**Kick-off: ball screw linear positioner stage, 100 mm travel**

Builders of inspection and small assembly machines want a ready-made precision axis that they can bolt in and drive with their own motor. We'll build 800 a year. It is a premium product: accuracy earns its price, and nothing else should be expensive.

**Performance**
- 100 mm of travel, 5 mm per shaft turn, up to 3,600 rpm.
- 170 kg payload and 883 N thrust, both acting at the payload face, with 0.9 N·m available at the shaft.
- 500 km of travel at full thrust.
- Repeatability 2 µm, accuracy 10 µm over the stroke.
- If control fails, a full-speed run into either end with full payload must do no damage.

**Fitting in**
- Customers' plates bolt on with M6 screws, in rectangles of 110 × 85 mm and 25 × 85 mm, the first figure along the travel. Plates may be larger than the stage, so nothing may stand above the payload face.
- It mounts on machine plates drilled for M5 on a 75 mm grid, from below. It must also mount from above, crosswise on the 110 × 85 mm pattern of a second stage. The M6 heads there leave 100 mm for its width.
- At most 55 mm high, 400 mm long with the shaft, and 3.5 kg.
- Customers' couplings are bored 8 mm. Their NEMA 23 motors come on a separate mount, which needs a true register on our stage. Motor, switches and brake are not in our supply.

**Surroundings**
Indoor machine halls, 15 to 35 °C, with chips and dropped screws about: IP30. The drive must be regreased without dismantling.

We have milling, turning, grinding, sheet-metal and assembly shops and a measuring room. Outside firms supply castings, forgings, profiles, mouldings, pressings, springs, coatings, bearings and motion components.

# The design

**What the loads ask for**

At 3,600 rpm and 5 mm a turn the carriage moves at 300 mm/s. The life target is 500 km, or 100 million turns at 883 N, so screw and thrust bearing each need a dynamic rating of 883 × 100^(1/3) = 4.1 kN. At 90% efficiency, full thrust takes 883 × 5 / (2π × 0.9) = 781 N·mm, which leaves about 0.12 N·m of the motor's torque for drag.

The payload weighs 1,668 N, or 417 N on each of four guide blocks. Thrust at the payload face also tips the carriage about the screw, so I want the screw high and the payload face low.

**Getting the load past the seal**

The seal decides the section. Bellows would add their folded length at both ends. A steel strip costs no length, but the carriage has to pass through it.

With one central strip, strip and pad would lie above the nut. The screw axis is 23.7 mm up. Nut, carriage wall and lid reach 43.9 mm, and 0.6 mm of clearance and a 9.7 mm pad bring that to 54.2 mm. That uses up the 55 mm, and the load would come down midway between the rails and bend the carriage.

I use two strips instead, 29 mm either side of the screw, with a fixed domed cover between them. The nut rises into the dome while the strips lie lower, at 37 mm. Two 8 mm necks carry the pads up through 10 mm slots, directly above the rails. The payload face comes out at 47.3 mm, 3.4 mm above the dome and 1.9 mm above the highest clamp, so a large flat plate clears everything.

Each strip is 17 mm wide and overlaps its slot by 3.5 mm a side. Bonded ferrite strips under its edges hold it down. It rises 3.7 mm over acetal wear pads, runs through a passage in the carriage pad and is laid down again under a nylon cap with a felt wiper. At 0.1 mm thick on a 25 mm radius it sees 195,000 × 0.1 / 50 = 390 MPa. I take 550 MPa as its endurance limit, so 0.15 mm strip at 585 MPa would crack.

**Rails, and the room beside the nut**

Size 12 rails would be stiffer, but their blocks are 27 mm wide. Outside the nut's 18.2 mm boss, with 1.3 mm of clearance and a 7 mm wall, they bring the half-width to 53.5 mm against the 50 allowed. Size 9 blocks are 20 mm wide and fit a 95 mm section. Long blocks stand 80 mm apart along the travel. Thrust at the payload face adds 883 × 23.6 / 80 / 2 = 130 N to a block, 547 N in all against a 2.55 kN rating. Even if that rating is for only 50 km, the life is about 5,000 km.

One rail bears on a milled shoulder in the base; the other has 0.3 mm of play each side and takes its line from the carriage. Both pairs of blocks bear on carriage shoulders cut in one set-up.

**Screw and bearings**

I buy a ground, lightly preloaded 16 × 5 screw rated at 7.5 kN. A rolled one would be cheaper but puts the 10 µm at risk. A standard flange, even flattened to 40 mm, would reach down to 3.7 mm, and the channel floor is at 6. I order one whose ears stop 8.5 mm above the axis and whose underside is 15 mm below it.

Two 10 × 26 × 8 angular contact bearings, back to back in the drive cap, take thrust both ways. A retainer clamps their outer rings; a spacer and an M10 × 1 lock nut clamp the inner ones. At 5 kN they give (5,000/883)³ = 182 million turns, or 908 km. Full thrust lifts off any preload below 883 / 2.83 = 312 N, which then costs no life, so I must order the bearings with less. They are the shortest-lived item in the thrust path; the screw reaches about 3,000 km.

Over 20 K the aluminium frame grows about 0.07 mm more than the screw, so the far bearing, a 608, slides in its bore.

**Running out of travel**

The carriage meets polyurethane bumpers 3 mm past each end of the stroke. After another 9 mm the posts' pins stop it solid. Even there the cap screws are 2.1 mm short of the strip clamps and the nut is still on its thread.

Payload and carriage bring 171 × 0.3² / 2 = 7.7 J and the spinning screw about 1 J. A motor that still pushes with 883 N adds to that all the way, and so does its rotor. Bumpers half as long would absorb 10 J over 4.5 mm, against 7.7 + 1 + 883 × 0.0045 = 12.7 J and the rotor, and the pins would strike metal. I make them 23 mm long and estimate that a pair absorbs 20 J at 5.5 kN, still to be tested.

**Making 800 a year**

The base needs lips, side slots and a channel along 291 mm. Milling all that from bar is slow, and 800 bases use 233 m of profile, enough to pay for a die. Base, cover and carriage are extruded in 6063-T6. The mounting face, seats, shoulders, pads, ends and holes are then machined. The base is gripped across its solid floor and the carriage on its ends, so that neither springs.

The end caps carry bearing bores and differ from each other. I mill them from 6061-T6 flat bar, since casting dies would serve only 800 of each and the bores would still need machining. Carriage caps, wear pads and the sixteen plugs over the block screws are moulded, because their counts carry the tools. The strip clamps and the end plate are laser-cut, and the clamps then bent. Retainer, spacer and lock nut are C45 steel. The guard round the shaft is turned from acetal.

For mounting, eight blind M5 holes in the underside match the 75 mm grid. A slot along each side takes toe clamps, which also hold the stage across another one. No mounting screw stands inside, so it never has to be opened to be installed. The payload's M6 threads are blind too: 7.3 mm deep, so screws may enter 7.

**Putting it together and greasing it**

Carriage, blocks and rails go in as one unit from the far end. With no stops fitted yet, the carriage can run clear of every rail screw. The screw and nut follow, then the caps on their dowels. A key in a socket in the screw's far end takes the lock nut's 5 N·m, so none of it passes through the balls. The lock nut's set screw, started on the bench, is then tightened from below through a 2.2 mm hole in the housing, and the guard is pushed in round the shaft.

The nut floats 0.25 mm in its seat until both bearings have set the screw's line. A straight driver then tightens it through four holes in the far cap, which the end plate covers. Cover, strips, carriage caps, clamps and plugs come last.

For greasing, the carriage runs to the far end and a 5 mm nozzle reaches a nipple through a plugged port. Drillings lead from there to the nut. There are no cables or hoses.

**Against the brief**

- Travel, lead, speed: met; 100 mm, 5 mm, 300 mm/s.
- Payload and thrust: met at the payload face. A tall or off-centre payload loads some blocks more and needs its own sum.
- Torque: not shown yet, and to be tested. With the usual preload the ball nut alone would take about 0.05 N·m and the whole stage 0.13 N·m of breakaway drag, which makes 0.91 N·m at full thrust from standstill, just over the 0.9 available. I order the nut with a light preload and at most 0.03 N·m of drag. That leaves 0.13 − 0.05 + 0.03 = 0.11 N·m, below the 0.9 − 0.781 = 0.119 N·m allowed, and makes 0.89 N·m in all; it costs some stiffness. The 0.01 N·m left rests on estimated drag and efficiency. If the measured torque is higher, the drag of felts and bearings must come down, or the buyer must allow more.
- Life: met by calculation in the thrust path, 908 km against 500 at the thrust bearings with a preload below 312 N. Wear of strips, pads and felts is to be tested.
- Repeatability and accuracy: to be tested by laser interferometer on every stage, at 20 °C. The screw's order must still name a lead grade that allows 10 µm. At 35 °C accuracy is missed unless the customer's controller corrects for it, since 100 mm of screw grows by 100 × 0.0000115 × 15 = 0.017 mm. No steel screw avoids this, so I ask the buyer: may the 10 µm rely on that correction, or is a low-expansion scale worth its price?
- Run into the ends: to be tested. The bumpers should take 20 J over 9 mm, against 7.7 + 1 + 883 × 0.009 = 16.6 J and the rotor. Only 3.4 J is left for the rotor, and one of 2 × 3.4 / 377² = 0.000048 kg·m² uses that up, so they need a test before release with the heaviest one customers fit. A rotor above that figure calls for longer bumpers and, with only 2.1 mm left at the clamps, a longer base.
- Size: met; 95 mm wide, 47.3 high, 348.6 long from shaft tip to plate screws.
- Mass: met; base 0.87, carriage 0.46, cover and end caps 0.31 and all other parts 1.17 make about 2.8 kg of the 3.5 allowed.
- Mounting, payload pattern and clear top: met in size by the stage itself. The toe clamps for mounting from above are not part of the stage; their number and preload must be worked out against the bumpers' 5.5 kN. A 57 mm motor on the screw's axis reaches 23.7 + 28.5 = 52.2 mm, 4.9 above the payload face, and 4.8 below the mounting face. So the buyer must say: may plates stop short of the motor and the motor overhang the machine plate, or must its mount offset it with a belt?
- Shaft: met; 8 mm, plain. Motor register: to be tested. The 28 mm bore is cut from the opposite side to the bearing seat, so its run-out must be measured.
- Temperature: met for the bearings, since the far one slides; accuracy suffers as above.
- IP30: to be tested with the 2.5 mm wire. Through an open housing it would reach the lock nut, so the guard closes the register until a motor mount takes its place. It leaves (9 − 8) / 2 = 0.5 mm round the shaft, and the hole for the set screw's key is 2.2 mm wide.
- Regreasing: met for the screw. The guide blocks live on oil reservoirs and have no feed; once those are dry, the stage must be opened. Their maker has to confirm that the oil lasts 500 km.
- Cost: not costed. The ground screw and its special flange are where I chose to spend.

The screw runs back under load, so an upright axis needs the customer's brake.

The model that follows has no low-expansion scale; whether it gets one waits for the buyer's answer on accuracy.

design.py (build123d, millimetres) builds the pieces and their assembly, and ends with product, the parts list, where each made piece names the folder of its shop programs. Its other words: bodies: what moves as one, the first standing still; joins: how the copies of a body hold; joints: a tree, each at 0 in the pose drawn; flexible: thin and springy; stops: copies that meet at the end of a range; couples: gears, screws, belts and cables; order: each copy with the way it comes from, and how far; show: about six seconds of the product at work; stands: false if it is held, hung or bolted down; mounted: what a wall, door or bench holds; bends: pressed aside as the other moves; in_place: wound, tied or threaded where it sits; carries: the load of its use; yearly: how many are made in a year; spec: the ratings, loads, sizes and flows of such a product; tools: tool points with their payload; unit: two parts of one bought reducer or screw. Part 1 of 2:

FILE: design.py
"""Strip-sealed ball screw stage: 100 mm travel, 5 mm lead, bare input shaft.

x runs along the travel with the input shaft at -x; z = 0 is the mounting face.
"""

import math

from build123d import *


# Stage
WIDTH, HEIGHT = 95, 47.3
AXIS_Z = 23.7  # height of the ball screw
DECK_Z = 37  # top of the base, on which the strips lie
TRAVEL, LEAD = 100, 5
OVERTRAVEL = 3  # at each end, up to the bumpers
CARRIAGE_X = -15.7  # where the carriage stands, from mid-travel
TRACK_Y = 29  # middle of each strip, slot and rail

# Metric screws and their holes
PITCH = {2.5: 0.45, 3: 0.5, 4: 0.7, 5: 0.8, 6: 1}
CLEARANCE = {2.5: 2.9, 3: 3.4, 4: 4.5}
CAP_HEAD = {3: (5.5, 3, 2.5), 4: (7, 4, 3)}  # ISO 4762: diameter, height, key
BUTTON_HEAD = {2.5: (4.7, 1.4, 1.5), 3: (5.7, 1.65, 2)}  # ISO 7380: diameter, height, key
LOBED_SOCKET = (3.95, 2.85)  # ISO 10664 size 20, in the end screws: across the lobes and between them
TAP_LEAD, CHIP_ROOM = 2, 2  # pitches of thread past a screw's tip, and of drilled hole past the thread
SHORT_ROOM = 1.6  # pitches of drilled hole past the thread where the metal is thin
DRILL_POINT = 118
LEAD_IN = 0.4  # chamfer at the mouth of a seat

# Base
BASE_L = 291
WALL_Y = 40.5  # inside of the side walls
FLOOR_Z, TROUGH_Y, RIB_Z = 6, 21, 11  # floor under the screw and ribs under the rails
SLOT_W = 10  # opening under each strip
LIP_Z = 34  # underside of the lips of base and cover
BOSS_Y, BOSS_Z, BOSS_FOOT_Z = 38.6, 31, 28.6  # bead that takes the upper end screws
TEE_Z = (5.7, 22.9)  # middle of the toe clamp slot and of the sensor slot
TEE_MOUTH, TEE_LIP = 3.8, 1.5
TEE_H, TEE_DEPTH = 7, 4.5
EDGE_R, DIE_R = 1.2, 0.4
# The stage is mounted shut: by screws from below, or from above by toe clamps, which also hold it across the 110 x 85 pattern of another stage
MOUNT_HOLES = [(x, y) for x in (-112.5, -37.5, 37.5, 112.5) for y in (-37.5, 37.5)]  # blind M5 in the underside, on a 75 grid
MOUNT_THREAD = 7.5
END_SCREWS = [(side * y, z) for y, z in ((42.5, 32), (35, 6.2)) for side in (-1, 1)]
END_SCREW_L, END_BORE_D, END_BORE_DEPTH = 16, 8, 4.6  # length and depth
DOWELS = [(-25, 5), (25, 5)]
DOWEL_D, DOWEL_L, DOWEL_SUNK = 4, 12, 7.5  # ISO 8734
DOWEL_PRESS_D, DOWEL_SLIP_D = 3.98, 4.02  # reamed in the base and in the end caps

# Miniature profile rails, size 9, with long blocks that carry their oil for life in their end caps
RAIL_L, RAIL_W, RAIL_H, RAIL_WAIST = 280, 9, 6.5, 7.4
RAIL_PITCH, RAIL_HOLES, RAIL_SINK, RAIL_SCREW_L = 20, 14, 3.5, 8
RAIL_Z, SEAT_RELIEF = 10, 0.3  # milled seat, and the room beside a rail that is no reference edge
BLOCK_L, BLOCK_STEEL_L, BLOCK_W, BLOCK_H, BLOCK_GAP = 39.9, 29.9, 20, 10, 2
BLOCK_X = 40
BLOCK_HOLES = (16, 15)
BLOCK_THREAD, BLOCK_SCREW_L, BLOCK_PLAY = 3, 8, 0.03  # M3 x 3 in hardened steel as sold, with the tip 0.5 off its floor
BLOCK_Z = RAIL_Z + BLOCK_H
RAIL_SCREWS = [((k - (RAIL_HOLES - 1) / 2) * RAIL_PITCH, y) for y in (-TRACK_Y, TRACK_Y) for k in range(RAIL_HOLES)]
BLOCKS = [(x, y) for y in (-TRACK_Y, TRACK_Y) for x in (-BLOCK_X, BLOCK_X)]
BLOCK_PATTERN = [(i * BLOCK_HOLES[0] / 2, j * BLOCK_HOLES[1] / 2) for j in (-1, 1) for i in (-1, 1)]
BLOCK_SCREWS = [(x + u, y + v) for x, y in BLOCKS for u, v in BLOCK_PATTERN]

# Cover, strips and clamps
DOME_R = 20.2
DOME_INNER_R = 18.5
COVER_PLAY = 0.8  # lengthwise
COVER_RAMP = 2.5  # chamfer on the drive cap that lifts the cover's drooping nose onto its seat
STRIP_W = 17
STRIP_T = 0.1  # hard-rolled with rounded edges, it bears about 550 MPa either way for good; the hump bends it to 390
STRIP_TAKE_UP = 1  # length of the fork behind each clamp screw, by which the slack is set
STRIP_LIFT, STRIP_CREST, STRIP_R, STRIP_ANGLE = 3.7, 126, 25, 16  # hump inside the pad
MAGNET_L, MAGNET_W, MAGNET_T, MAGNET_SHOW = 290, 3, 1.5, 0.2
LEDGE = STRIP_W / 2 + MAGNET_SHOW  # from the track to the back of each magnet's ledge
CLAMP_L, CLAMP_W, CLAMP_T, CLAMP_SCREW_L = 86, 6, 1.5, 6  # screw length
CLAMP_BEND_R, CLAMP_ANGLE = 2.5, 40
CLAMP_PRELOAD = 0.25  # the flats stand so far off until the screws draw the arch onto the cover

# Carriage
CARRIAGE_L, PAD_L, PAD_STEP_Z = 128.5, 125, 45
PAD_Y, PAD_UNDER_Z, PAD_BEVEL = 13, 37.6, 3  # inner edge, underside and the bevel that clears the dome
PASSAGE_W, PASSAGE_Z, PASSAGE_H = 18, 40.3, 3.5  # the strip's way through a pad
NECK_W, WING_Z, RING_R = 8, 32, 17.3
FOOT_Y, FOOT_Z = 39.2, 26  # ledge under the heads of the outer block screws
HEAD_SEAT_Z, ACCESS_D = 25.5, 6.2  # seats of the block screws and the way to them
SHOULDER_Z, KEEL_Y, KEEL_Z, KEEL_L = 17.5, 18.2, 6.7, 36  # boss round the nut, at the far end
TUNNEL_D = 27
PAYLOAD_HOLES = [(x, y) for y in (-42.5, 42.5) for x in (-55, -12.5, 12.5, 55)]  # M6, patterns 110 x 85 and 25 x 85
PAYLOAD_SINK_D = 7
PAYLOAD_THREAD = 7.3  # blind, to keep screws off the deck; they enter 7 at most
PAYLOAD_DOWELS = [(-25, -42.5), (25, 42.5)]  # 4 H7
PAYLOAD_DOWEL_DEPTH = 6  # blind
FLAG_X, FLAG_Z, FLAG_THREAD = (-7, 7), 42.3, 5  # M3 for the optional sensor magnet
PLUG_D, PLUG_T, PLUG_SEAT = 8, 2, 2.1  # depths
PEG_FIT = 0.08  # oversize of moulded plugs and pegs
CRUSH_R, CRUSH_FIT = 0.4, 0.3  # radius and oversize of their ribs, which outlast the mould's scatter
PLUG_RIBS, PEG_RIBS = 8, 4
PAD_MID_Y, PAD_W = (WIDTH / 2 + PAD_Y) / 2, WIDTH / 2 - PAD_Y

# Carriage caps, wipers and wear pads
NOSE_L, NOSE_Z = 21, 38.15
NOSE_BACK_H, NOSE_FRONT_H, NOSE_DRAFT, NOSE_R, NOSE_BEVEL = 9, 8.4, 0.2, 0.9, 2
NOSE_EDGE_R = 0.6
NOSE_SCREW_Y, NOSE_SCREW_Z, NOSE_SCREW_L = 14.25, 41.7, 25  # screw length
NOSE_HOLE_D = (3.7, 3.3)  # back and front of the cored holes
SCOOP = [(6, 20.8, 7.1), (16, 21.2, 2.9), (NOSE_L + 1, 21.4, 2.8)]  # ramped recess: x, width, floor
CHANNEL = [(0, 22.2, 6), (4, 21.7, 5.8), (17.5, 20.1, 0.3)]  # room for the strip: x, width, roof
WIPER_T, WIPER_LIP = 1.5, 3.2  # drawn free; strip and deck squeeze the felt by 10 to 23%
SHOE_L, SHOE_W, SHOE_Z, SHOE_WEB, SHOE_DRAFT = 9, 16, 37.8, 2, 0.1
PEG_D, PEG_L, PEG_Z, PEG_RIM = 3, 4, 37.3, 2.5
NOSE_SCREWS = [(side * PAD_MID_Y + v, NOSE_SCREW_Z) for side in (-1, 1) for v in (-NOSE_SCREW_Y, NOSE_SCREW_Y)]

# End caps
CAP_T, CAP_UNDER_Z = 11.5, 0.5
NOTCH_Y, TOE_NOTCH_Z, SENSOR_NOTCH_Z = 42.7, 10.5, (18.5, 27.3)
CORNER_R = 1.6  # inside corners of the notches
COVER_SEAT_Y = 25.7
HOUSING_L, HOUSING_W, HOUSING_Z = 13.5, 58, 36.3
HOUSING_BLEND_R = 3.2  # at the feet of its dome
PILOT_D, PILOT_DEPTH, KEY_WAY_D = 28, 5.5, 2.2  # register for a motor mount, and the way for a 1.5 mm key to the lock nut's screw, too narrow for a 2.5 mm wire
GUARD_D, GUARD_T, GUARD_L, GUARD_FIT = 32, 2.5, 4.5, 0.1  # shaft guard: its rim, and the length and oversize of its spigot
GUARD_BORE, GUARD_ROOM_D, GUARD_GAP = 9, 22, 1  # round the shaft, round the lock nut and past the lock nut's end
MOTOR_HOLES = [(y, z) for y in (-23, 23) for z in (7, 30)]  # M4 for a motor mount
MOTOR_THREAD = 8
OPTION_HOLES, OPTION_THREAD = [(-16.5, 6), (16.5, 6), (40, 16), (-28, 17)], 5  # M3, depth
PORT, PORT_D, PORT_HEAD_D, PORT_HEAD_H, PORT_PLUG_L = (-37, 22.4), 9, 15.2, 1.6, 7  # bore and shank
PLATE_W, PLATE_T, PLATE_Z, PLATE_R = 56.6, 1.2, 10, 2
DRIVER_D = 5  # ways for a straight driver to the nut's screws, behind the end plate
PLATE_SCREWS, PLATE_SCREW_L = [(-23, 23), (23, 23)], 6  # screw length
END_X = BASE_L / 2 + CAP_T
CLAMP_X = END_X - CLAMP_W / 2

# Stops: a pair of bumpers, 98 Shore A, takes about 20 J at 5.5 kN before the pins meet; 170 kg, the screw and a motor that still pushes bring 16.6 J at 300 mm/s, and its rotor more
POSTS = [(-TRACK_Y, 28), (TRACK_Y, 28)]
POST_D, SPIGOT_D, SPIGOT_L, SPIGOT_FIT = 12, 5, 5, 0.03
BUMPER_D, BUMPER_BORE, BUMPER_L, BUMPER_PROUD, BUMPER_FIT = 12, 5, 23, 9, 0.3
STROKE = TRAVEL / 2 + OVERTRAVEL
POST_L = (BASE_L - CARRIAGE_L) / 2 - STROKE - BUMPER_L
PIN_D, PIN_L = BUMPER_BORE + BUMPER_FIT, BUMPER_L - BUMPER_PROUD

# Ball screw, 16 x 5, and its bearings
SHAFT_D, SHAFT_END_X = 8, -189
SCREW_D, THREAD_L = 16, 270
FIXED_BEARING, FLOAT_BEARING = (10, 26, 8), (8, 22, 7)  # 7000 B and 608: bore, outside, width
BEARING_SUNK, SHOULDER_D = 1, 21.5
COLLAR_D = (14, 12)  # drive end and far end
FAR_JOURNAL_L = 9.3
HOLD_KEY, HOLD_DEPTH = 4, 5  # hexagon socket in the far end, which holds the screw against the lock nut's 5 N m
CIRCLIP_T, CIRCLIP_GROOVE_D, CIRCLIP_GROOVE_W = 0.8, 7.6, 0.9  # DIN 471
SPACER_D, SPACER_L, SPACER_PLAY, SPACER_EDGE = 14.5, 2, 0.05, 0.3
LOCK_NUT_AF, LOCK_NUT_L, LOCK_PITCH = 16, 6, 1
RETAINER_W, RETAINER_H, RETAINER_D, RETAINER_T = 45, 16, 31, 6
RETAINER_GAP = 0.7  # outlasts the width tolerance of the bearing pair
RETAINER_LIP_D, RETAINER_RELIEF, RETAINER_PLAY = 15, 2, 0.06
RETAINER_HOLES, RETAINER_SCREW_L = [(y, z) for y in (-18.5, 18.5) for z in (-4.5, 4.5)], 12
NUT_D, NUT_L = 28, 40
NUT_SEAT_D, NUT_SEAT_L = 28.5, 34  # the nut finds the screw's line here before its flange is tightened
FLANGE_D, FLANGE_T, FLANGE_TOP, FLANGE_BOTTOM = 43, 8, 8.5, 15  # made to order on the DIN 69051 body, to pass under the cover
NUT_PCD, NUT_ANGLES, NUT_SCREW_L = 36, (15, 165, 216, 324), 16
NUT_HOLES = [(NUT_PCD / 2 * math.cos(math.radians(a)), NUT_PCD / 2 * math.sin(math.radians(a))) for a in NUT_ANGLES]
JOURNAL_X = BASE_L / 2 + BEARING_SUNK  # both shoulders of the screw
PAIR_L = 2 * FIXED_BEARING[2]
LOCK_NUT_X = -JOURNAL_X - PAIR_L - SPACER_L

# Grease: a 5 mm nozzle through the port meets a nipple on the carriage, and three drillings lead from it to the nut's flange
GREASE_Z, NIPPLE_Y, FEED_Y = 23, -36, -18
GREASE_D, GREASE_DEPTH = 3 - PITCH[3], 7  # the drillings, and how far behind the end face they meet
NIPPLE_AF, NIPPLE_HEX_H, NIPPLE_H, NIPPLE_L, NIPPLE_BORE = 4, 2, 4, 3, 1.2  # M3
INLET_D = 3  # in the flange's seating face, wide enough for the nut's float
SET_SCREW_L = 3  # M3, in the lock nut and as the cross drilling's plug

# Tapped depths
END_THREAD = END_SCREW_L - CAP_T + END_BORE_DEPTH + TAP_LEAD * PITCH[4]
NUT_THREAD = NUT_SCREW_L - FLANGE_T + TAP_LEAD * PITCH[4]
NOSE_THREAD = NOSE_SCREW_L - NOSE_L + 1.5 * PITCH[3]
CLAMP_THREAD = CLAMP_SCREW_L - CLAMP_T + TAP_LEAD * PITCH[3]
PLATE_THREAD = PLATE_SCREW_L - PLATE_T + TAP_LEAD * PITCH[2.5]
RETAINER_THREAD = RETAINER_SCREW_L - RETAINER_T + TAP_LEAD * PITCH[3]
NIPPLE_THREAD = NIPPLE_L + TAP_LEAD * PITCH[3]
STOPPER_THREAD = SET_SCREW_L + 1.5 * PITCH[3]
PAYLOAD_DRILLED = PAYLOAD_THREAD + SHORT_ROOM * PITCH[6]

UP = (Align.CENTER, Align.CENTER, Align.MIN)
DOWN = (Align.CENTER, Align.CENTER, Align.MAX)


# ---------------------------------------------------------------- features


def symmetric(half):
    """A face from its right half: corners (across, up, radius), listed from the bottom upward."""
    corners = half + [(-u, v, r) for u, v, r in reversed(half)]
    with BuildSketch() as face:
        Polygon(*[c[:2] for c in corners], align=None)
        for radius in sorted({c[2] for c in corners} - {0}):
            fillet(near(face, [c[:2] for c in corners if c[2] == radius]), radius)
    return face.sketch


def near(sketch, points):
    return [sketch.vertices().sort_by_distance((*p, 0))[0] for p in points]


def dome_feet(radius, z):
    """Where a circle about the screw crosses the height z."""
    y = math.sqrt(radius**2 - (z - AXIS_Z) ** 2)
    return [(-y, z), (y, z)]


def on_end(x, way, points):
    """Places on an end face at x that looks along way, for points (y, z)."""
    return [Location((x, y, z), (0, 90 * way, 0)) for y, z in points]


def on_top(z, points):
    return [Location((x, y, z)) for x, y in points]


def point_length(d):
    return d / 2 / math.tan(math.radians(DRILL_POINT / 2))


def blind_hole(d, depth, core, drilled, mouth=0):
    """A hole down from z = 0: d across to depth, then the drill's core to drilled, and its point."""
    rim = [(d / 2 + mouth, 0), (d / 2, -mouth)] if mouth else [(d / 2, 0)]
    with BuildPart() as hole:
        with BuildSketch(Plane.XZ):
            Polygon((0, 0), (0, -drilled - point_length(core)), *dict.fromkeys([(core / 2, -drilled), (core / 2, -depth)]), (d / 2, -depth), *reversed(rim), align=None)
        revolve(axis=Axis.Z)
    return hole.part


def tapped(d, depth, room=CHIP_ROOM):
    return blind_hole(d, depth, d - PITCH[d], depth + room * PITCH[d])


def reamed(d, depth, room=0.6):
    return blind_hole(d, depth, round(d - 0.2, 1), depth + room, LEAD_IN)


def seat(d, depth):
    """A flat-bottomed bore down from z = 0, with its lead-in."""
    with BuildPart() as bore:
        Cylinder(d / 2, depth, align=DOWN)
        Cone(d / 2, d / 2 + LEAD_IN, LEAD_IN, align=DOWN)
    return bore.part


# ---------------------------------------------------------------- base and cover


def base_section(stock=0):
    """The extrusion, with stock under the mounting face."""
    side, lip, back = WIDTH / 2, WIDTH / 2 - TEE_LIP, WIDTH / 2 - TEE_DEPTH
    slots = []
    for z in TEE_Z:
        lower = [(side, -TEE_MOUTH / 2), (lip, -TEE_MOUTH / 2), (lip, -TEE_H / 2), (back, -TEE_H / 2)]
        slots += [(y, z + v, DIE_R) for y, v in lower] + [(y, z - v, DIE_R) for y, v in reversed(lower)]
    slot_y, ledge_y, ledge_z = TRACK_Y + SLOT_W / 2, TRACK_Y + LEDGE, DECK_Z - MAGNET_T
    return symmetric(
        [(side, -stock, 0), *slots, (side, DECK_Z, EDGE_R), (ledge_y, DECK_Z, 0), (ledge_y, ledge_z, 0), (slot_y, ledge_z, DIE_R), (slot_y, LIP_Z, DIE_R)]
        + [(BOSS_Y, LIP_Z, EDGE_R), (BOSS_Y, BOSS_Z, EDGE_R), (WALL_Y, BOSS_FOOT_Z, EDGE_R), (WALL_Y, RIB_Z, EDGE_R), (TROUGH_Y, RIB_Z, DIE_R), (TROUGH_Y, FLOOR_Z, EDGE_R)]
    )


def rail_seats():
    """From y to y. The near rail is the master and bears on its inner shoulder."""
    inner, outer = TRACK_Y - RAIL_W / 2, TRACK_Y + RAIL_W / 2 + SEAT_RELIEF
    return [(-outer, -inner), (inner - SEAT_RELIEF, outer)]


def make_base():
    with BuildPart() as base:
        extrude(Plane.YZ * base_section(), amount=BASE_L / 2, dir=(1, 0, 0), both=True)
        for y0, y1 in rail_seats():
            with Locations((0, (y0 + y1) / 2, RAIL_Z)):
                Box(BASE_L, y1 - y0, RIB_Z - RAIL_Z, align=UP, mode=Mode.SUBTRACT)
        with Locations(on_top(RAIL_Z, RAIL_SCREWS)):  # M3, tapped through from below
            Hole(3 / 2, RAIL_Z)
        with Locations([Location((x, y, 0), (180, 0, 0)) for x, y in MOUNT_HOLES]):
            add(tapped(5, MOUNT_THREAD, SHORT_ROOM), mode=Mode.SUBTRACT)
        for way in (-1, 1):
            with Locations(on_end(way * BASE_L / 2, way, END_SCREWS)):
                add(tapped(4, END_THREAD), mode=Mode.SUBTRACT)
            with Locations(on_end(way * BASE_L / 2, way, DOWELS)):
                add(reamed(DOWEL_PRESS_D, DOWEL_SUNK + 1, 0), mode=Mode.SUBTRACT)
    return base.part


COVER_L = 2 * END_X - COVER_PLAY


def cover_section():
    slot_y, ledge_y, ledge_z = TRACK_Y - SLOT_W / 2, TRACK_Y - LEDGE, DECK_Z - MAGNET_T
    with BuildSketch() as section:
        with Locations((0, AXIS_Z)):
            Circle(DOME_R)
        with Locations((0, DECK_Z)):
            Rectangle(WIDTH, DECK_Z, align=(Align.CENTER, Align.MAX), mode=Mode.SUBTRACT)
        add(symmetric([(slot_y, LIP_Z, DIE_R), (slot_y, ledge_z, DIE_R), (ledge_y, ledge_z, 0), (ledge_y, DECK_Z, 0)]))
        with Locations((0, AXIS_Z)):
            Circle(DOME_INNER_R, mode=Mode.SUBTRACT)
        fillet(near(section, dome_feet(DOME_R, DECK_Z)), EDGE_R)
        fillet(near(section, dome_feet(DOME_INNER_R, LIP_Z)), CORNER_R + DIE_R)
    return section.sketch


def make_cover():
    with BuildPart() as cover:
        extrude(Plane.YZ * cover_section(), amount=COVER_L / 2, dir=(1, 0, 0), both=True)
    return cover.part


# ---------------------------------------------------------------- end caps


def cap_outline():
    """Notched so that nuts slide into the base's slots; the top is the cover's seat."""
    side, (low, high) = WIDTH / 2, SENSOR_NOTCH_Z
    with BuildSketch() as outline:
        add(symmetric(
            [(NOTCH_Y, CAP_UNDER_Z, CORNER_R), (NOTCH_Y, TOE_NOTCH_Z, CORNER_R), (side, TOE_NOTCH_Z, DIE_R), (side, low, DIE_R), (NOTCH_Y, low, CORNER_R)]
            + [(NOTCH_Y, high, CORNER_R), (side, high, DIE_R), (side, DECK_Z, EDGE_R), (COVER_SEAT_Y, DECK_Z, DIE_R), (COVER_SEAT_Y, LIP_Z, CORNER_R)]
        ))
        with Locations((0, AXIS_Z)):
            Circle(DOME_INNER_R)
        fillet(near(outline, dome_feet(DOME_INNER_R, LIP_Z)), CORNER_R)
    return outline.sketch


def housing_outline():
    with BuildSketch() as outline:
        add(symmetric([(HOUSING_W / 2, CAP_UNDER_Z, EDGE_R), (HOUSING_W / 2, HOUSING_Z, EDGE_R)]))
        with Locations((0, AXIS_Z)):
            Circle(DOME_R)
        fillet(near(outline, dome_feet(DOME_R, HOUSING_Z)), HOUSING_BLEND_R)
    return outline.sketch


DOWEL_POCKET = DOWEL_L - DOWEL_SUNK + 1


def end_cap(way):
    """What both caps share. The face that meets the base lies at x = 0, and the cap stands out along way."""
    with BuildPart() as cap:
        extrude(Plane.YZ * cap_outline(), amount=CAP_T, dir=(way, 0, 0))
        with Locations(on_end(way * CAP_T, way, END_SCREWS)):
            CounterBoreHole(CLEARANCE[4] / 2, END_BORE_D / 2, END_BORE_DEPTH, CAP_T)
        with Locations(on_end(0, -way, DOWELS)):
            add(reamed(DOWEL_SLIP_D, DOWEL_POCKET), mode=Mode.SUBTRACT)
        with Locations(on_end(0, -way, POSTS)):
            add(reamed(SPIGOT_D, SPIGOT_L + 0.5), mode=Mode.SUBTRACT)
        with Locations(on_top(DECK_Z, [(way * (CAP_T - CLAMP_W / 2), y) for y in (-TRACK_Y, TRACK_Y)])):
            add(tapped(3, CLAMP_THREAD), mode=Mode.SUBTRACT)
    return cap.part


def over_cover_seat():
    """The room that keeps CORNER_R from the cover's seat."""
    with BuildSketch() as room:
        add(symmetric([(COVER_SEAT_Y - CORNER_R, LIP_Z + CORNER_R, 0), (COVER_SEAT_Y - CORNER_R, HEIGHT, 0)]))
        with Locations((0, AXIS_Z)):
            Circle(DOME_INNER_R + CORNER_R, mode=Mode.SUBTRACT)
    return room.sketch


def make_drive_cap():
    face_x, axis = -CAP_T - HOUSING_L, [(0, AXIS_Z)]
    with BuildPart() as cap:
        add(end_cap(-1))
        extrude(Plane.YZ.offset(-CAP_T) * housing_outline(), amount=HOUSING_L, dir=(-1, 0, 0))
        with BuildSketch(Plane.YZ):  # ramp for the cover
            offset(over_cover_seat(), CORNER_R + COVER_RAMP)
        extrude(amount=-COVER_RAMP - LEAD_IN, taper=45, mode=Mode.SUBTRACT)
        with Locations(on_end(0, 1, axis)):  # seat of the bearing pair
            add(seat(FIXED_BEARING[1], BEARING_SUNK + PAIR_L), mode=Mode.SUBTRACT)
            Hole(SHOULDER_D / 2)
        with Locations(on_end(0, 1, [(y, AXIS_Z + z) for y, z in RETAINER_HOLES])):
            add(tapped(3, RETAINER_THREAD), mode=Mode.SUBTRACT)
        with Locations(on_end(face_x, -1, axis)):
            add(seat(PILOT_D, PILOT_DEPTH), mode=Mode.SUBTRACT)
        with Locations(Location((LOCK_NUT_X - LOCK_NUT_L / 2 + BASE_L / 2, 0, CAP_UNDER_Z), (180, 0, 0))):  # from below, into the register
            Hole(KEY_WAY_D / 2, AXIS_Z - CAP_UNDER_Z)
        with Locations(on_end(face_x, -1, MOTOR_HOLES)):
            add(tapped(4, MOTOR_THREAD), mode=Mode.SUBTRACT)
    return cap.part


def make_far_cap():
    with BuildPart() as cap:
        add(end_cap(1))
        with Locations(on_end(CAP_T, 1, [(0, AXIS_Z)])):  # the bearing slides here as the screw warms
            add(seat(FLOAT_BEARING[1], CAP_T), mode=Mode.SUBTRACT)
        with Locations(on_end(CAP_T, 1, [PORT])):
            add(seat(PORT_D, CAP_T), mode=Mode.SUBTRACT)
        with Locations(on_end(CAP_T, 1, [(y, AXIS_Z + z) for y, z in NUT_HOLES])):
            Hole(DRIVER_D / 2)
        with Locations(on_end(CAP_T, 1, PLATE_SCREWS)):
            add(tapped(2.5, PLATE_THREAD), mode=Mode.SUBTRACT)
        with Locations(on_end(CAP_T, 1, OPTION_HOLES)):
            add(tapped(3, OPTION_THREAD), mode=Mode.SUBTRACT)
    return cap.part


def plate_outline():
    with BuildSketch() as outline:
        with Locations((0, AXIS_Z)):
            Circle(DOME_R)
        with Locations((0, DECK_Z)):
            Rectangle(WIDTH, DECK_Z, align=(Align.CENTER, Align.MAX), mode=Mode.SUBTRACT)
        add(symmetric([(PLATE_W / 2, PLATE_Z, PLATE_R), (PLATE_W / 2, DECK_Z, PLATE_R)]))
        fillet(near(outline, dome_feet(DOME_R, DECK_Z)), PLATE_R)
    return outline.sketch


def make_end_plate():
    """Shuts the far bearing and the driver's holes, and keeps the cover from sliding out."""
    with BuildPart() as plate:
        extrude(Plane.YZ * plate_outline(), amount=PLATE_T, dir=(1, 0, 0))
        with Locations(on_end(PLATE_T, 1, PLATE_SCREWS)):
            Hole(CLEARANCE[2.5] / 2)
    return plate.part


def retainer_outline():
    with BuildSketch() as outline:
        RectangleRounded(RETAINER_W, RETAINER_H, 3)
        Circle(RETAINER_D / 2)
        fillet([v for v in outline.vertices() if abs(math.hypot(v.X, v.Y) - RETAINER_D / 2) < 0.01 and abs(v.Y) > 1], 3.2)
    return outline.sketch


RETAINER_SPIGOT_D, RETAINER_SPIGOT_L = FIXED_BEARING[1] - RETAINER_PLAY, BEARING_SUNK + RETAINER_GAP


def make_retainer():
    """Its spigot, from z = 0 down, clamps the outer rings of the bearing pair."""
    with BuildPart() as retainer:
        extrude(retainer_outline(), amount=RETAINER_T, dir=(0, 0, 1))
        Cylinder(RETAINER_SPIGOT_D / 2, RETAINER_SPIGOT_L, align=DOWN)
        chamfer(retainer.edges().sort_by(Axis.Z)[0], LEAD_IN)
        with Locations((0, 0, -RETAINER_SPIGOT_L)):
            Cylinder(SHOULDER_D / 2, RETAINER_RELIEF, align=UP, mode=Mode.SUBTRACT)
        Hole(RETAINER_LIP_D / 2)
        with Locations(*RETAINER_HOLES):
            Hole(CLEARANCE[3] / 2)
    return retainer.part


def make_spacer():
    with BuildPart() as spacer:
        Cylinder(SPACER_D / 2, SPACER_L, align=UP)
        Hole((FIXED_BEARING[0] + SPACER_PLAY) / 2)
        chamfer(spacer.edges().filter_by(GeomType.CIRCLE), SPACER_EDGE)
    return spacer.part


def make_lock_nut():
    corner = LOCK_NUT_AF / 2 / math.cos(math.radians(30))
    bevel = (corner - SPACER_D / 2) * math.tan(math.radians(30))
    with BuildPart() as nut:
        with BuildSketch():
            RegularPolygon(corner, 6)
        extrude(amount=LOCK_NUT_L)
        with BuildSketch(Plane.XZ):
            Polygon((0, 0), (SPACER_D / 2, 0), (corner, bevel), (corner, LOCK_NUT_L - bevel), (SPACER_D / 2, LOCK_NUT_L), (0, LOCK_NUT_L), align=None)
        revolve(axis=Axis.Z, mode=Mode.INTERSECT)
        Hole(FIXED_BEARING[0] / 2)
        with Locations(Location((0, -LOCK_NUT_AF / 2, LOCK_NUT_L / 2), (90, 0, 0))):  # M3 set screw
            Hole(3 / 2, LOCK_NUT_AF / 2)
    return nut.part


def make_stop_post():
    """Pressed into an end cap; its pin carries the bumper and is the hard stop inside it."""
    with BuildPart() as post:
        Cylinder(POST_D / 2, POST_L, align=UP)
        Cylinder(PIN_D / 2, POST_L + PIN_L, align=UP)
        Cylinder((SPIGOT_D + SPIGOT_FIT) / 2, SPIGOT_L, align=DOWN)
        ends = post.edges().filter_by(GeomType.CIRCLE).sort_by(Axis.Z)
        chamfer([ends[0], ends[-1]], LEAD_IN)
    return post.part


def make_bumper():
    with BuildPart() as bumper:
        Cylinder(BUMPER_D / 2, BUMPER_L, align=UP)
        Hole(BUMPER_BORE / 2)
    return bumper.part


def make_shaft_guard():
    """Pushed into the register until a motor mount takes its place. Its rim seats on the housing at z = 0."""
    with BuildPart() as guard:
        Cylinder(GUARD_D / 2, GUARD_T, align=UP)
        Cylinder((PILOT_D + GUARD_FIT) / 2, GUARD_L, align=DOWN)
        chamfer(guard.edges().sort_by(Axis.Z)[0], LEAD_IN)
        with Locations((0, 0, -GUARD_L)):
            Cylinder(GUARD_ROOM_D / 2, GUARD_L + GUARD_GAP, align=UP, mode=Mode.SUBTRACT)
        Hole(GUARD_BORE / 2)
    return guard.part


# ---------------------------------------------------------------- carriage


SHOULDER_Y = TRACK_Y - BLOCK_W / 2  # reference edges of both pairs of blocks, cut in one set-up


def carriage_section(stock=0):
    """The extrusion, with stock on the pads, the block seats and their shoulders."""
    inner, outer, top, under = TRACK_Y - NECK_W / 2, TRACK_Y + NECK_W / 2, HEIGHT + stock, BLOCK_Z - stock
    with BuildSketch() as section:
        add(symmetric(
            [(KEEL_Y, KEEL_Z, 3), (KEEL_Y, SHOULDER_Z, DIE_R), (SHOULDER_Y + stock, SHOULDER_Z, 0), (SHOULDER_Y + stock, under, 0), (FOOT_Y, under, 0), (FOOT_Y, FOOT_Z, DIE_R)]
            + [(outer, FOOT_Z, DIE_R), (outer, PAD_UNDER_Z, DIE_R), (WIDTH / 2, PAD_UNDER_Z, DIE_R), (WIDTH / 2, top, 0), (PAD_Y, top, 0)]
            + [(PAD_Y, PAD_UNDER_Z + PAD_BEVEL, DIE_R), (PAD_Y + PAD_BEVEL, PAD_UNDER_Z, DIE_R), (inner, PAD_UNDER_Z, DIE_R), (inner, WING_Z, DIE_R)]
        ))
        with Locations((0, AXIS_Z)):
            Circle(RING_R)
        with Locations((0, KEEL_Z)):
            Rectangle(WIDTH, KEEL_Z, align=(Align.CENTER, Align.MAX), mode=Mode.SUBTRACT)
        fillet(near(section, dome_feet(RING_R, WING_Z)), EDGE_R)
        with Locations((0, AXIS_Z)):
            Circle(TUNNEL_D / 2, mode=Mode.SUBTRACT)
        with Locations(*[(y, PASSAGE_Z + PASSAGE_H / 2) for y in (-TRACK_Y, TRACK_Y)]):
            RectangleRounded(PASSAGE_W, PASSAGE_H, DIE_R, mode=Mode.SUBTRACT)
    return section.sketch


def make_carriage():
    end = CARRIAGE_L / 2
    with BuildPart() as carriage:
        extrude(Plane.YZ * carriage_section(), amount=end, dir=(1, 0, 0), both=True)
        with Locations((end - KEEL_L, 0, SHOULDER_Z)):  # the boss is kept only round the nut
            Box(CARRIAGE_L, WIDTH, SHOULDER_Z, align=(Align.MAX, Align.CENTER, Align.MAX), mode=Mode.SUBTRACT)
        with Locations(on_top(HEIGHT, BLOCK_SCREWS)):
            add(seat(PLUG_D, PLUG_SEAT), mode=Mode.SUBTRACT)
            CounterBoreHole(CLEARANCE[3] / 2, ACCESS_D / 2, HEIGHT - HEAD_SEAT_Z, HEIGHT - BLOCK_Z)
        with Locations(on_top(HEIGHT, PAYLOAD_HOLES)):
            CounterSinkHole(6 / 2, PAYLOAD_SINK_D / 2, PAYLOAD_THREAD, 90)
            Hole((6 - PITCH[6]) / 2, PAYLOAD_DRILLED)
        with Locations(on_top(HEIGHT, PAYLOAD_DOWELS)):
            add(reamed(DOWEL_D, PAYLOAD_DOWEL_DEPTH), mode=Mode.SUBTRACT)
        with Locations(on_end(end, 1, [(0, AXIS_Z)])):
            add(seat(NUT_SEAT_D, NUT_SEAT_L), mode=Mode.SUBTRACT)
        with Locations(on_end(end, 1, [(y, AXIS_Z + z) for y, z in NUT_HOLES])):
            add(tapped(4, NUT_THREAD), mode=Mode.SUBTRACT)
        with Locations(on_end(end, 1, [(NIPPLE_Y, GREASE_Z)])):  # the grease goes in, across, and out under the flange
            add(blind_hole(3, NIPPLE_THREAD, GREASE_D, GREASE_DEPTH), mode=Mode.SUBTRACT)
        with Locations(Location((end - GREASE_DEPTH, -FOOT_Y, GREASE_Z), (90, 0, 0))):
            add(blind_hole(3, STOPPER_THREAD, GREASE_D, FOOT_Y + FEED_Y), mode=Mode.SUBTRACT)
        with Locations(on_end(end, 1, [(FEED_Y, GREASE_Z)])):
            add(blind_hole(GREASE_D, GREASE_DEPTH, GREASE_D, GREASE_DEPTH), mode=Mode.SUBTRACT)
        for way in (-1, 1):
            with Locations((way * end, 0, PAD_STEP_Z)):  # step under the lip of each cap
                Box(CARRIAGE_L - PAD_L, WIDTH, HEIGHT - PAD_STEP_Z, align=UP, mode=Mode.SUBTRACT)
            with Locations(on_end(way * end, way, NOSE_SCREWS)):
                add(tapped(3, NOSE_THREAD, SHORT_ROOM), mode=Mode.SUBTRACT)
            with Locations(on_end(way * end, way, [(y, PEG_Z) for y in (-TRACK_Y, TRACK_Y)])):
                add(reamed(PEG_D, PEG_L + 0.5), mode=Mode.SUBTRACT)
            with Locations([Location((x, way * WIDTH / 2, FLAG_Z), (-90 * way, 0, 0)) for x in FLAG_X]):
                add(tapped(3, FLAG_THREAD), mode=Mode.SUBTRACT)
    return carriage.part


def trough(rows, far, radius):
    """A cutter along x through rows (x, width, z), which reaches from z to far."""
    with BuildPart() as cutter:
        for x, width, z in rows:
            with BuildSketch(Plane.YZ.offset(x)):
                with Locations((0, (z + far) / 2)):
                    RectangleRounded(width, abs(far - z), radius)
        loft(ruled=True)
    return cutter.part


NOSE_LIP_L, NOSE_LIP_Z = (CARRIAGE_L - PAD_L) / 2 - 0.1, PAD_STEP_Z - NOSE_Z + 0.1


def nose_section(inset, top):
    side = PAD_W / 2 - inset
    return symmetric([(side - NOSE_BEVEL, inset, NOSE_R), (side, inset + NOSE_BEVEL, NOSE_R), (side, top, NOSE_R)])


def nose_holes():
    with BuildPart() as pins:
        with Locations(on_end(0, 1, [(y, NOSE_SCREW_Z - NOSE_Z) for y in (-NOSE_SCREW_Y, NOSE_SCREW_Y)])):
            Cone(NOSE_HOLE_D[0] / 2, NOSE_HOLE_D[1] / 2, NOSE_L, align=UP)
    return pins.part


def make_carriage_cap():
    """Seats on a pad's end at x = 0 and lays the strip down again; drafted along x."""
    with BuildPart() as cap:
        loft([Plane.YZ * nose_section(0, NOSE_BACK_H), Plane.YZ.offset(NOSE_L) * nose_section(NOSE_DRAFT, NOSE_FRONT_H)], ruled=True)
        with BuildSketch(Plane.YZ):  # lip over the pad's step
            add(nose_section(0, NOSE_BACK_H))
            with Locations((0, NOSE_LIP_Z)):
                Rectangle(WIDTH, HEIGHT, align=(Align.CENTER, Align.MAX), mode=Mode.SUBTRACT)
        extrude(amount=NOSE_LIP_L, dir=(-1, 0, 0))
        add(trough(SCOOP, 2 * NOSE_BACK_H, NOSE_R), mode=Mode.SUBTRACT)
        fillet([e for e in cap.edges(Select.NEW) if e.center().X < NOSE_L - 0.01], NOSE_EDGE_R)
        fillet(cap.faces().sort_by(Axis.X)[-1].edges(), NOSE_EDGE_R - 0.1)
        add(trough(CHANNEL, -NOSE_BACK_H, NOSE_R), mode=Mode.SUBTRACT)
        add(nose_holes(), mode=Mode.SUBTRACT)
    return cap.part


def wiper_outline():
    side, inside = PAD_W / 2 - NOSE_BEVEL - 2 * NOSE_DRAFT, CHANNEL[0][1] / 2
    return symmetric([(inside, WIPER_LIP, 1), (inside, NOSE_L, 0.5), (side, NOSE_L, 0.5), (side, 0, 0.5)][::-1])


def make_wiper():
    """Self-adhesive felt under a carriage cap; its front edge lies along y = 0."""
    with BuildPart() as wiper:
        extrude(wiper_outline(), amount=WIPER_T, dir=(0, 0, 1))
    return wiper.part


def strip_slope():
    """Run and rise of each arc in the strip's hump, and the length of the straight between two arcs."""
    a = math.radians(STRIP_ANGLE)
    return STRIP_R * math.sin(a), STRIP_R * (1 - math.cos(a)), (STRIP_LIFT - 2 * STRIP_R * (1 - math.cos(a))) / math.sin(a)


def ribbed_peg(d, length, ribs, plain=0):
    """Goes tip first (z = 0) into a hole of d, which crushes its ribs; the last of it stays plain."""
    crest, tip = (d + CRUSH_FIT) / 2, d / 2 - LEAD_IN
    with BuildPart() as peg:
        Cylinder((d + PEG_FIT) / 2, length, align=UP)
        with PolarLocations(crest - CRUSH_R, ribs):
            Cylinder(CRUSH_R, length - plain, align=UP)
        Cone(tip, tip + length, length, align=UP, mode=Mode.INTERSECT)
    return peg.part


def make_wear_pad():
    """The strip rides over it into the pad's passage. Its peg's root is the origin."""
    centre = (STRIP_CREST / 2 - CARRIAGE_L / 2, DECK_Z + STRIP_T / 2 + STRIP_LIFT - STRIP_R - PEG_Z)
    under = SHOE_Z - PEG_Z
    with BuildPart() as pad:
        with BuildSketch(Plane.XZ):
            with Locations(centre):
                Circle(STRIP_R - STRIP_T / 2)
            Polygon((0, under), (SHOE_L, under + SHOE_DRAFT), (SHOE_L, STRIP_R), (0, STRIP_R), align=None, mode=Mode.INTERSECT)
        extrude(amount=SHOE_W / 2, both=True)
        with BuildSketch():
            Polygon((0, -SHOE_W / 2), (SHOE_L, SHOE_DRAFT - SHOE_W / 2), (SHOE_L, SHOE_W / 2 - SHOE_DRAFT), (0, SHOE_W / 2), align=None)
        extrude(amount=STRIP_R, both=True, mode=Mode.INTERSECT)
        with BuildSketch(Plane.YZ):
            with Locations((0, -PEG_RIM)):
                RectangleRounded(NECK_W, 2 * PEG_RIM, 1, align=(Align.CENTER, Align.MIN))
        extrude(amount=SHOE_WEB, taper=1)
        with Locations(on_end(-PEG_L, -1, [(0, 0)])):
            add(ribbed_peg(PEG_D, PEG_L, PEG_RIBS), rotation=(180, 0, 0))
    return pad.part


def make_pad_plug():
    with BuildPart() as plug:
        add(ribbed_peg(PLUG_D, PLUG_T, PLUG_RIBS, LEAD_IN))
    return plug.part


# ---------------------------------------------------------------- strips and clamps


STRIP_END_X = END_X - 0.2


def strip_forks(end):
    """Open slots round the clamp screws, in a strip that reaches from -end to end."""
    with BuildSketch() as forks:
        with Locations((-end, 0), (end, 0)):
            SlotCenterToCenter(2 * (STRIP_END_X - CLAMP_X + STRIP_TAKE_UP), CLEARANCE[3])
    return forks.sketch


def make_seal_strip():
    """Flat when free; drawn flexed over the wear pads, where the carriage stands."""
    run, rise, straight = strip_slope()
    foot = 2 * run + straight * math.cos(math.radians(STRIP_ANGLE))
    corner = STRIP_R * math.tan(math.radians(STRIP_ANGLE / 2))
    high, low = STRIP_CREST / 2 + corner, STRIP_CREST / 2 + foot - corner
    path = [(-STRIP_END_X, 0), (CARRIAGE_X - low, 0), (CARRIAGE_X - high, STRIP_LIFT), (CARRIAGE_X + high, STRIP_LIFT), (CARRIAGE_X + low, 0), (STRIP_END_X, 0)]
    with BuildPart() as strip:
        with BuildLine(Plane.XZ) as middle:
            FilletPolyline(*[(x, z + STRIP_T / 2) for x, z in path], radius=STRIP_R)
        with BuildSketch(Plane.YZ.offset(-STRIP_END_X)):
            Rectangle(STRIP_W, STRIP_T, align=(Align.CENTER, Align.MIN))
        sweep(path=middle.wire())
        extrude(strip_forks(STRIP_END_X), amount=STRIP_T, mode=Mode.SUBTRACT)
    return strip.part


def clamp_path():
    """Corners of the clamp's middle line, from one end to where the arch begins: (y, z above the clamp's underside)."""
    a, arch = math.radians(CLAMP_ANGLE), DOME_R + CLAMP_T / 2
    spring = (arch * math.sin(a), AXIS_Z + arch * math.cos(a) - DECK_Z - STRIP_T)
    knee = (spring[0] + (spring[1] - CLAMP_T / 2) / math.tan(a), CLAMP_T / 2)
    return [(CLAMP_L / 2, CLAMP_T / 2), knee, spring]


def make_strip_clamp():
    """Its flats press both strips and its arch presses the cover onto an end cap."""
    path = clamp_path()
    with BuildPart() as clamp:
        with BuildLine(Plane.YZ) as middle:
            FilletPolyline(*path, radius=CLAMP_BEND_R + CLAMP_T / 2)
            RadiusArc(path[-1], (-path[-1][0], path[-1][1]), -DOME_R - CLAMP_T / 2)
            FilletPolyline(*[(-y, z) for y, z in reversed(path)], radius=CLAMP_BEND_R + CLAMP_T / 2)
        with BuildSketch(Plane.XZ.offset(-CLAMP_L / 2)):
            Rectangle(CLAMP_W, CLAMP_T, align=(Align.CENTER, Align.MIN))
        sweep(path=middle.wire())
        with Locations((0, -TRACK_Y), (0, TRACK_Y)):
            Hole(CLEARANCE[3] / 2)
    return clamp.part


# ---------------------------------------------------------------- bought units


def rail_section(play):
    w, waist, h = RAIL_W / 2 + play, RAIL_WAIST / 2 + play, RAIL_H
    return symmetric([(w, -play, 0), (w, 0.45 * h, 0), (waist, 0.58 * h, 0), (waist, 0.68 * h, 0), (w, 0.8 * h, 0), (w, h + play, 0.3)])


def make_rail():
    with BuildPart() as rail:
        Box(RAIL_L, RAIL_W, RAIL_H, align=UP)
        chamfer(rail.edges().filter_by(Axis.X, reverse=True), LEAD_IN)  # lead-in for the blocks
        extrude(Plane.YZ * rail_section(0), amount=RAIL_L / 2, dir=(1, 0, 0), both=True, mode=Mode.INTERSECT)
        with Locations((0, 0, RAIL_H)):
            with GridLocations(RAIL_PITCH, 1, RAIL_HOLES, 1):
                CounterBoreHole(3.5 / 2, 6 / 2, RAIL_SINK)
    return rail.part


def make_guide_block():
    with BuildPart() as block:
        with Locations((0, 0, BLOCK_GAP)):
            Box(BLOCK_STEEL_L, BLOCK_W, BLOCK_H - BLOCK_GAP, align=UP)
            chamfer(block.edges().filter_by(Axis.X).group_by(Axis.Z)[-1], 0.2)
            Box(BLOCK_L, BLOCK_W - 0.6, BLOCK_H - BLOCK_GAP - 0.4, align=UP)  # return caps and end seals
        extrude(Plane.YZ * rail_section(BLOCK_PLAY), amount=BLOCK_L, dir=(1, 0, 0), both=True, mode=Mode.SUBTRACT)
        with Locations(on_top(BLOCK_H, BLOCK_PATTERN)):
            Cylinder(3 / 2, BLOCK_THREAD, align=DOWN, mode=Mode.SUBTRACT)
    return block.part


LOCK_THREAD_X = (LOCK_NUT_X + LOCK_PITCH, LOCK_NUT_X - LOCK_NUT_L)


def make_ball_screw():
    """Along z, about its middle; the input end points to -z."""
    journal, groove = FIXED_BEARING[0], JOURNAL_X + FLOAT_BEARING[2]
    steps = [
        (SHAFT_D, SHAFT_END_X, LOCK_THREAD_X[1]),
        (journal, LOCK_THREAD_X[1], -JOURNAL_X),  # M10 x 1 at its outer end
        (COLLAR_D[0], -JOURNAL_X, -THREAD_L / 2),
        (SCREW_D, -THREAD_L / 2, THREAD_L / 2),  # the ball track is left plain
        (COLLAR_D[1], THREAD_L / 2, JOURNAL_X),
        (FLOAT_BEARING[0], JOURNAL_X, groove),
        (CIRCLIP_GROOVE_D, groove, groove + CIRCLIP_GROOVE_W),
        (FLOAT_BEARING[0], groove + CIRCLIP_GROOVE_W, JOURNAL_X + FAR_JOURNAL_L),
    ]
    with BuildPart() as screw:
        for d, start, end in steps:
            with Locations((0, 0, start)):
                Cylinder(d / 2, end - start, align=UP)
        circles = screw.edges().filter_by(GeomType.CIRCLE).sort_by(Axis.Z)
        chamfer([circles[0], circles[-1], *circles.group_by(SortBy.RADIUS)[-1]], 0.5)
        add(hex_socket(HOLD_KEY, JOURNAL_X + FAR_JOURNAL_L, HOLD_DEPTH), mode=Mode.SUBTRACT)
    return screw.part


def make_ball_nut():
    """The flange seats on z = 0 and the body points to +z."""
    with BuildPart() as nut:
        with BuildSketch():
            Circle(FLANGE_D / 2)
            with Locations((0, FLANGE_TOP)):
                Rectangle(FLANGE_D, FLANGE_TOP + FLANGE_BOTTOM, align=(Align.CENTER, Align.MAX), mode=Mode.INTERSECT)
            Circle(NUT_D / 2)
            with Locations(*NUT_HOLES):
                Circle(CLEARANCE[4] / 2, mode=Mode.SUBTRACT)
        extrude(amount=-FLANGE_T)
        Cylinder(NUT_D / 2, NUT_L - FLANGE_T, align=UP)
        chamfer(nut.edges().sort_by(Axis.Z)[-1], 0.8)
        Hole(SCREW_D / 2 + 0.05)
        with Locations((0, 0, -FLANGE_T), (0, 0, NUT_L - FLANGE_T)):  # wipers
            Cylinder(SCREW_D / 2 + 3, 2, mode=Mode.SUBTRACT)
        with Locations((-FEED_Y, GREASE_Z - AXIS_Z, 0)):  # grease inlet, and its way to the balls
            Cylinder(INLET_D / 2, (FLANGE_T + INLET_D) / 2, align=DOWN, mode=Mode.SUBTRACT)
            with Locations(Location((0, 0, -FLANGE_T / 2), (0, 90, 0))):
                Cylinder(GREASE_D / 2, -FEED_Y, align=DOWN, mode=Mode.SUBTRACT)
    return nut.part


def make_grease_nipple():
    # Its check ball is left out
    with BuildPart() as nipple:
        with BuildSketch():
            RegularPolygon(NIPPLE_AF / 2, 6, major_radius=False)
        extrude(amount=NIPPLE_HEX_H)
        Cylinder(NIPPLE_AF / 2 - 0.1, NIPPLE_H, align=UP)
        Cylinder(3 / 2, NIPPLE_L, align=DOWN)
        chamfer(nipple.edges().sort_by(Axis.Z)[0], 0.3)
        with Locations((0, 0, NIPPLE_H)):  # funnel for the nozzle
            CounterSinkHole(NIPPLE_BORE / 2, NIPPLE_AF / 2 - LEAD_IN, counter_sink_angle=120)
    return nipple.part


def inner_ring_d(size):
    return round(size[0] + 0.32 * (size[1] - size[0]), 1)

def inner_ring(size):
    with BuildPart() as ring:
        Cylinder(inner_ring_d(size) / 2, size[2], align=UP)
        Hole(size[0] / 2)
        chamfer(ring.edges().filter_by(GeomType.CIRCLE).group_by(SortBy.RADIUS)[0], 0.3)
    return ring.part


def outer_ring(size):
    # One solid with the balls and both seals
    with BuildPart() as ring:
        Cylinder(size[1] / 2, size[2], align=UP)
        chamfer(ring.edges().filter_by(GeomType.CIRCLE), 0.3)
        Hole(inner_ring_d(size) / 2 + 0.03)
        with Locations((0, 0, 0), (0, 0, size[2])):
            Cylinder(size[1] / 2 - 2, 0.6, mode=Mode.SUBTRACT)
    return ring.part


def make_thrust_bearing_inner():
    return inner_ring(FIXED_BEARING)


def make_thrust_bearing_outer():
    return outer_ring(FIXED_BEARING)


def make_far_bearing_inner():
    return inner_ring(FLOAT_BEARING)


def make_far_bearing_outer():
    return outer_ring(FLOAT_BEARING)


def make_circlip():
    inner, back, lug, lug_w, gap, eye = CIRCLIP_GROOVE_D / 2, 1.5, 3.2, 2.4, 1.8, 1.2
    across = (gap + lug_w) / 2
    with BuildPart() as ring:
        with BuildSketch():
            with Locations((0, 0.2 * back)):
                Circle(inner + 0.8 * back)
            with Locations((-across, -0.6 * inner), (across, -0.6 * inner)):
                Rectangle(lug_w, inner + lug, align=(Align.CENTER, Align.MAX))
            Circle(inner + lug, mode=Mode.INTERSECT)
            Circle(inner, mode=Mode.SUBTRACT)
            Rectangle(gap, inner + 2 * lug, align=(Align.CENTER, Align.MAX), mode=Mode.SUBTRACT)
            with Locations(*[(x, -math.sqrt((inner + lug - eye) ** 2 - across**2)) for x in (-across, across)]):
                Circle(eye / 2, mode=Mode.SUBTRACT)
        extrude(amount=CIRCLIP_T)
    return ring.part


def make_magnet_strip():
    with BuildPart() as magnet:
        Box(MAGNET_L, MAGNET_W, MAGNET_T, align=DOWN)
    return magnet.part


def make_port_plug():
    with BuildPart() as plug:
        with BuildSketch(Plane.XZ):
            with BuildLine():
                r, head = PORT_D / 2, PORT_HEAD_D / 2
                Polyline((0, PORT_HEAD_H), (0, 0), (r - 1, 0), (r - 1, -PORT_PLUG_L), (r - LEAD_IN, -PORT_PLUG_L), (r + 0.03, 1 - PORT_PLUG_L), (r + 0.03, 0), (head, 0), (head, PORT_HEAD_H / 2))
                TangentArc((0, PORT_HEAD_H), (head, PORT_HEAD_H / 2), tangent=(1, 0))
            make_face()
        revolve(axis=Axis.Z)
    return plug.part


def make_dowel():
    with BuildPart() as pin:
        Cylinder(DOWEL_D / 2, DOWEL_L, align=UP)
        chamfer(pin.edges().filter_by(GeomType.CIRCLE), LEAD_IN)
    return pin.part


def hex_socket(key, top, depth):
    with BuildPart() as socket:
        with BuildSketch(Plane.XY.offset(top)):
            RegularPolygon(key / 2, 6, major_radius=False)
        extrude(amount=-depth)
    return socket.part


def lobed_socket(top, depth):
    across, between = LOBED_SOCKET
    flute = 0.175 * across
    with BuildPart() as socket:
        with BuildSketch(Plane.XY.offset(top)) as star:
            Circle(across / 2)
            with PolarLocations(between / 2 + flute, 6):
                Circle(flute, mode=Mode.SUBTRACT)
            fillet([v for v in star.vertices() if math.hypot(v.X, v.Y) > across / 2 - 0.01], 0.2)
        extrude(amount=-depth)
    return socket.part


def cap_screw(d, length, lobed=False):
    head, height, key = CAP_HEAD[d]
    with BuildPart() as screw:
        Cylinder(head / 2, height, align=UP)
        Cylinder(d / 2, length, align=DOWN)
        ends = screw.edges().filter_by(GeomType.CIRCLE).sort_by(Axis.Z)
        chamfer([ends[0], ends[-1]], d / 10)
        add(lobed_socket(height, 0.45 * height) if lobed else hex_socket(key, height, 0.55 * height), mode=Mode.SUBTRACT)
    return screw.part


def button_screw(d, length):
    head, height, key = BUTTON_HEAD[d]
    with BuildPart() as screw:
        with BuildSketch(Plane.XZ):
            with BuildLine():
                rim, crown = (head / 2, 0.15 * height), (0.6 * key, height)
                Polyline(crown, (0, height), (0, -length), (0.4 * d, -length), (d / 2, 0.1 * d - length), (d / 2, 0), (head / 2, 0), rim)
                RadiusArc(rim, crown, -0.55 * head)
            make_face()
        revolve(axis=Axis.Z)
        add(hex_socket(key, height, 0.6 * height), mode=Mode.SUBTRACT)
    return screw.part


def make_set_screw():
    with BuildPart() as screw:
        Cylinder(3 / 2, SET_SCREW_L, align=DOWN)
        chamfer(screw.edges().sort_by(Axis.Z)[0], 0.35)
        add(hex_socket(1.5, 0, 1.2), mode=Mode.SUBTRACT)
    return screw.part


def make_rail_screw():
    return cap_screw(3, RAIL_SCREW_L)


def make_block_screw():
    return cap_screw(3, BLOCK_SCREW_L)


def make_retainer_screw():
    return cap_screw(3, RETAINER_SCREW_L)


def make_end_screw():
    return cap_screw(4, END_SCREW_L, lobed=True)


def make_nut_screw():
    return cap_screw(4, NUT_SCREW_L)


def make_cap_screw():
    return button_screw(3, NOSE_SCREW_L)


def make_clamp_screw():
    return button_screw(3, CLAMP_SCREW_L)


def make_plate_screw():
    return button_screw(2.5, PLATE_SCREW_L)


# ---------------------------------------------------------------- assembly


def along(x, way=1, y=0, z=AXIS_Z):
    """A piece's z along the travel, its y upward."""
    return Location(Plane((x, y, z), x_dir=(0, way, 0), z_dir=(way, 0, 0)))


def pad_ends(y, z):
    """The four ends of the pads, x pointing away from the carriage: two at the drive end, then two at the far end."""
    return [Location((CARRIAGE_X + way * CARRIAGE_L / 2, side * y, z), (0, 0, 90 - 90 * way)) for way in (-1, 1) for side in (-1, 1)]


if __name__ == "__main__":
    ends, tracks = (-1, 1), (-TRACK_Y, TRACK_Y)
    rail, block, magnet, dowel, post, bumper = make_rail(), make_guide_block(), make_magnet_strip(), make_dowel(), make_stop_post(), make_bumper()
    nose, wiper, wear_pad, plug, strip, clamp = make_carriage_cap(), make_wiper(), make_wear_pad(), make_pad_plug(), make_seal_strip(), make_strip_clamp()
    inner, outer, set_screw = make_thrust_bearing_inner(), make_thrust_bearing_outer(), make_set_screw()
    rail_screw, block_screw, retainer_screw, end_screw = make_rail_screw(), make_block_screw(), make_retainer_screw(), make_end_screw()
    nut_screw, nose_screw, clamp_screw, plate_screw = make_nut_screw(), make_cap_screw(), make_clamp_screw(), make_plate_screw()
    flange_x, retainer_x, magnet_y = CARRIAGE_X + CARRIAGE_L / 2, RETAINER_GAP - BASE_L / 2, LEDGE - MAGNET_W / 2
    under_nose = Rot(0, -math.degrees(math.atan(NOSE_DRAFT / NOSE_L)), 0) * Pos(NOSE_L, 0, -WIPER_T) * Rot(0, 0, 90)
    assembly = Compound(children=[
        make_base(),  # Base-1
        Pos(-COVER_PLAY / 2, 0, 0) * make_cover(),  # Cover-1
        *[Pos(0, side * (TRACK_Y + v), DECK_Z) * magnet for v in (magnet_y, -magnet_y) for side in ends],  # Magnet strip
        *[Pos(0, y, RAIL_Z) * rail for y in tracks],  # Rail
        *[place * rail_screw for place in on_top(RAIL_Z + RAIL_H - RAIL_SINK, RAIL_SCREWS)],  # Rail screw
        *[along(way * (BASE_L / 2 - DOWEL_SUNK), way, y, z) * dowel for way in ends for y, z in DOWELS],  # Dowel
        Pos(-BASE_L / 2, 0, 0) * make_drive_cap(),  # Drive cap-1
        Pos(BASE_L / 2, 0, 0) * make_far_cap(),  # Far cap-1
        *[along(way * (END_X - END_BORE_DEPTH), way, y, z) * end_screw for way in ends for y, z in END_SCREWS],  # End screw
        *[along(way * BASE_L / 2, -way, y, z) * post for way in ends for y, z in POSTS],  # Stop post
        *[along(way * (CARRIAGE_L / 2 + STROKE), way, y, z) * bumper for way in ends for y, z in POSTS],  # Bumper
        *[along(-JOURNAL_X - k * FIXED_BEARING[2], -1) * outer for k in (0, 1)],  # Thrust bearing outer
        *[along(-JOURNAL_X - k * FIXED_BEARING[2], -1) * inner for k in (0, 1)],  # Thrust bearing inner
        along(retainer_x) * make_retainer(),  # Retainer-1
        *[along(retainer_x + RETAINER_T, 1, y, AXIS_Z + z) * retainer_screw for y, z in RETAINER_HOLES],  # Retainer screw
        along(0) * make_ball_screw(),  # Ball screw-1
        along(LOCK_NUT_X) * make_spacer(),  # Spacer-1
        along(LOCK_NUT_X, -1) * make_lock_nut(),  # Lock nut-1
        Location((LOCK_NUT_X - LOCK_NUT_L / 2, 0, AXIS_Z - FIXED_BEARING[0] / 2 - SET_SCREW_L), (180, 0, 0)) * set_screw,  # Set screw-1
        along(-END_X - HOUSING_L, -1) * make_shaft_guard(),  # Shaft guard-1
        along(JOURNAL_X) * make_far_bearing_outer(),  # Far bearing outer-1
        along(JOURNAL_X) * make_far_bearing_inner(),  # Far bearing inner-1
        along(JOURNAL_X + FLOAT_BEARING[2]) * make_circlip(),  # Circlip-1
        Pos(END_X, 0, 0) * make_end_plate(),  # End plate-1
        *[along(END_X + PLATE_T, 1, y, z) * plate_screw for y, z in PLATE_SCREWS],  # Plate screw
        along(END_X, 1, *PORT) * make_port_plug(),  # Port plug-1
        *[Pos(0, y, DECK_Z) * strip for y in tracks],  # Seal strip
        *[Pos(way * CLAMP_X, 0, DECK_Z + STRIP_T) * clamp for way in ends],  # Strip clamp
        *[Pos(way * CLAMP_X, y, DECK_Z + STRIP_T + CLAMP_T) * clamp_screw for way in ends for y in tracks],  # Clamp screw
        Pos(CARRIAGE_X, 0, 0) * make_carriage(),  # Carriage-1
        *[Pos(CARRIAGE_X + x, y, RAIL_Z) * block for x, y in BLOCKS],  # Guide block
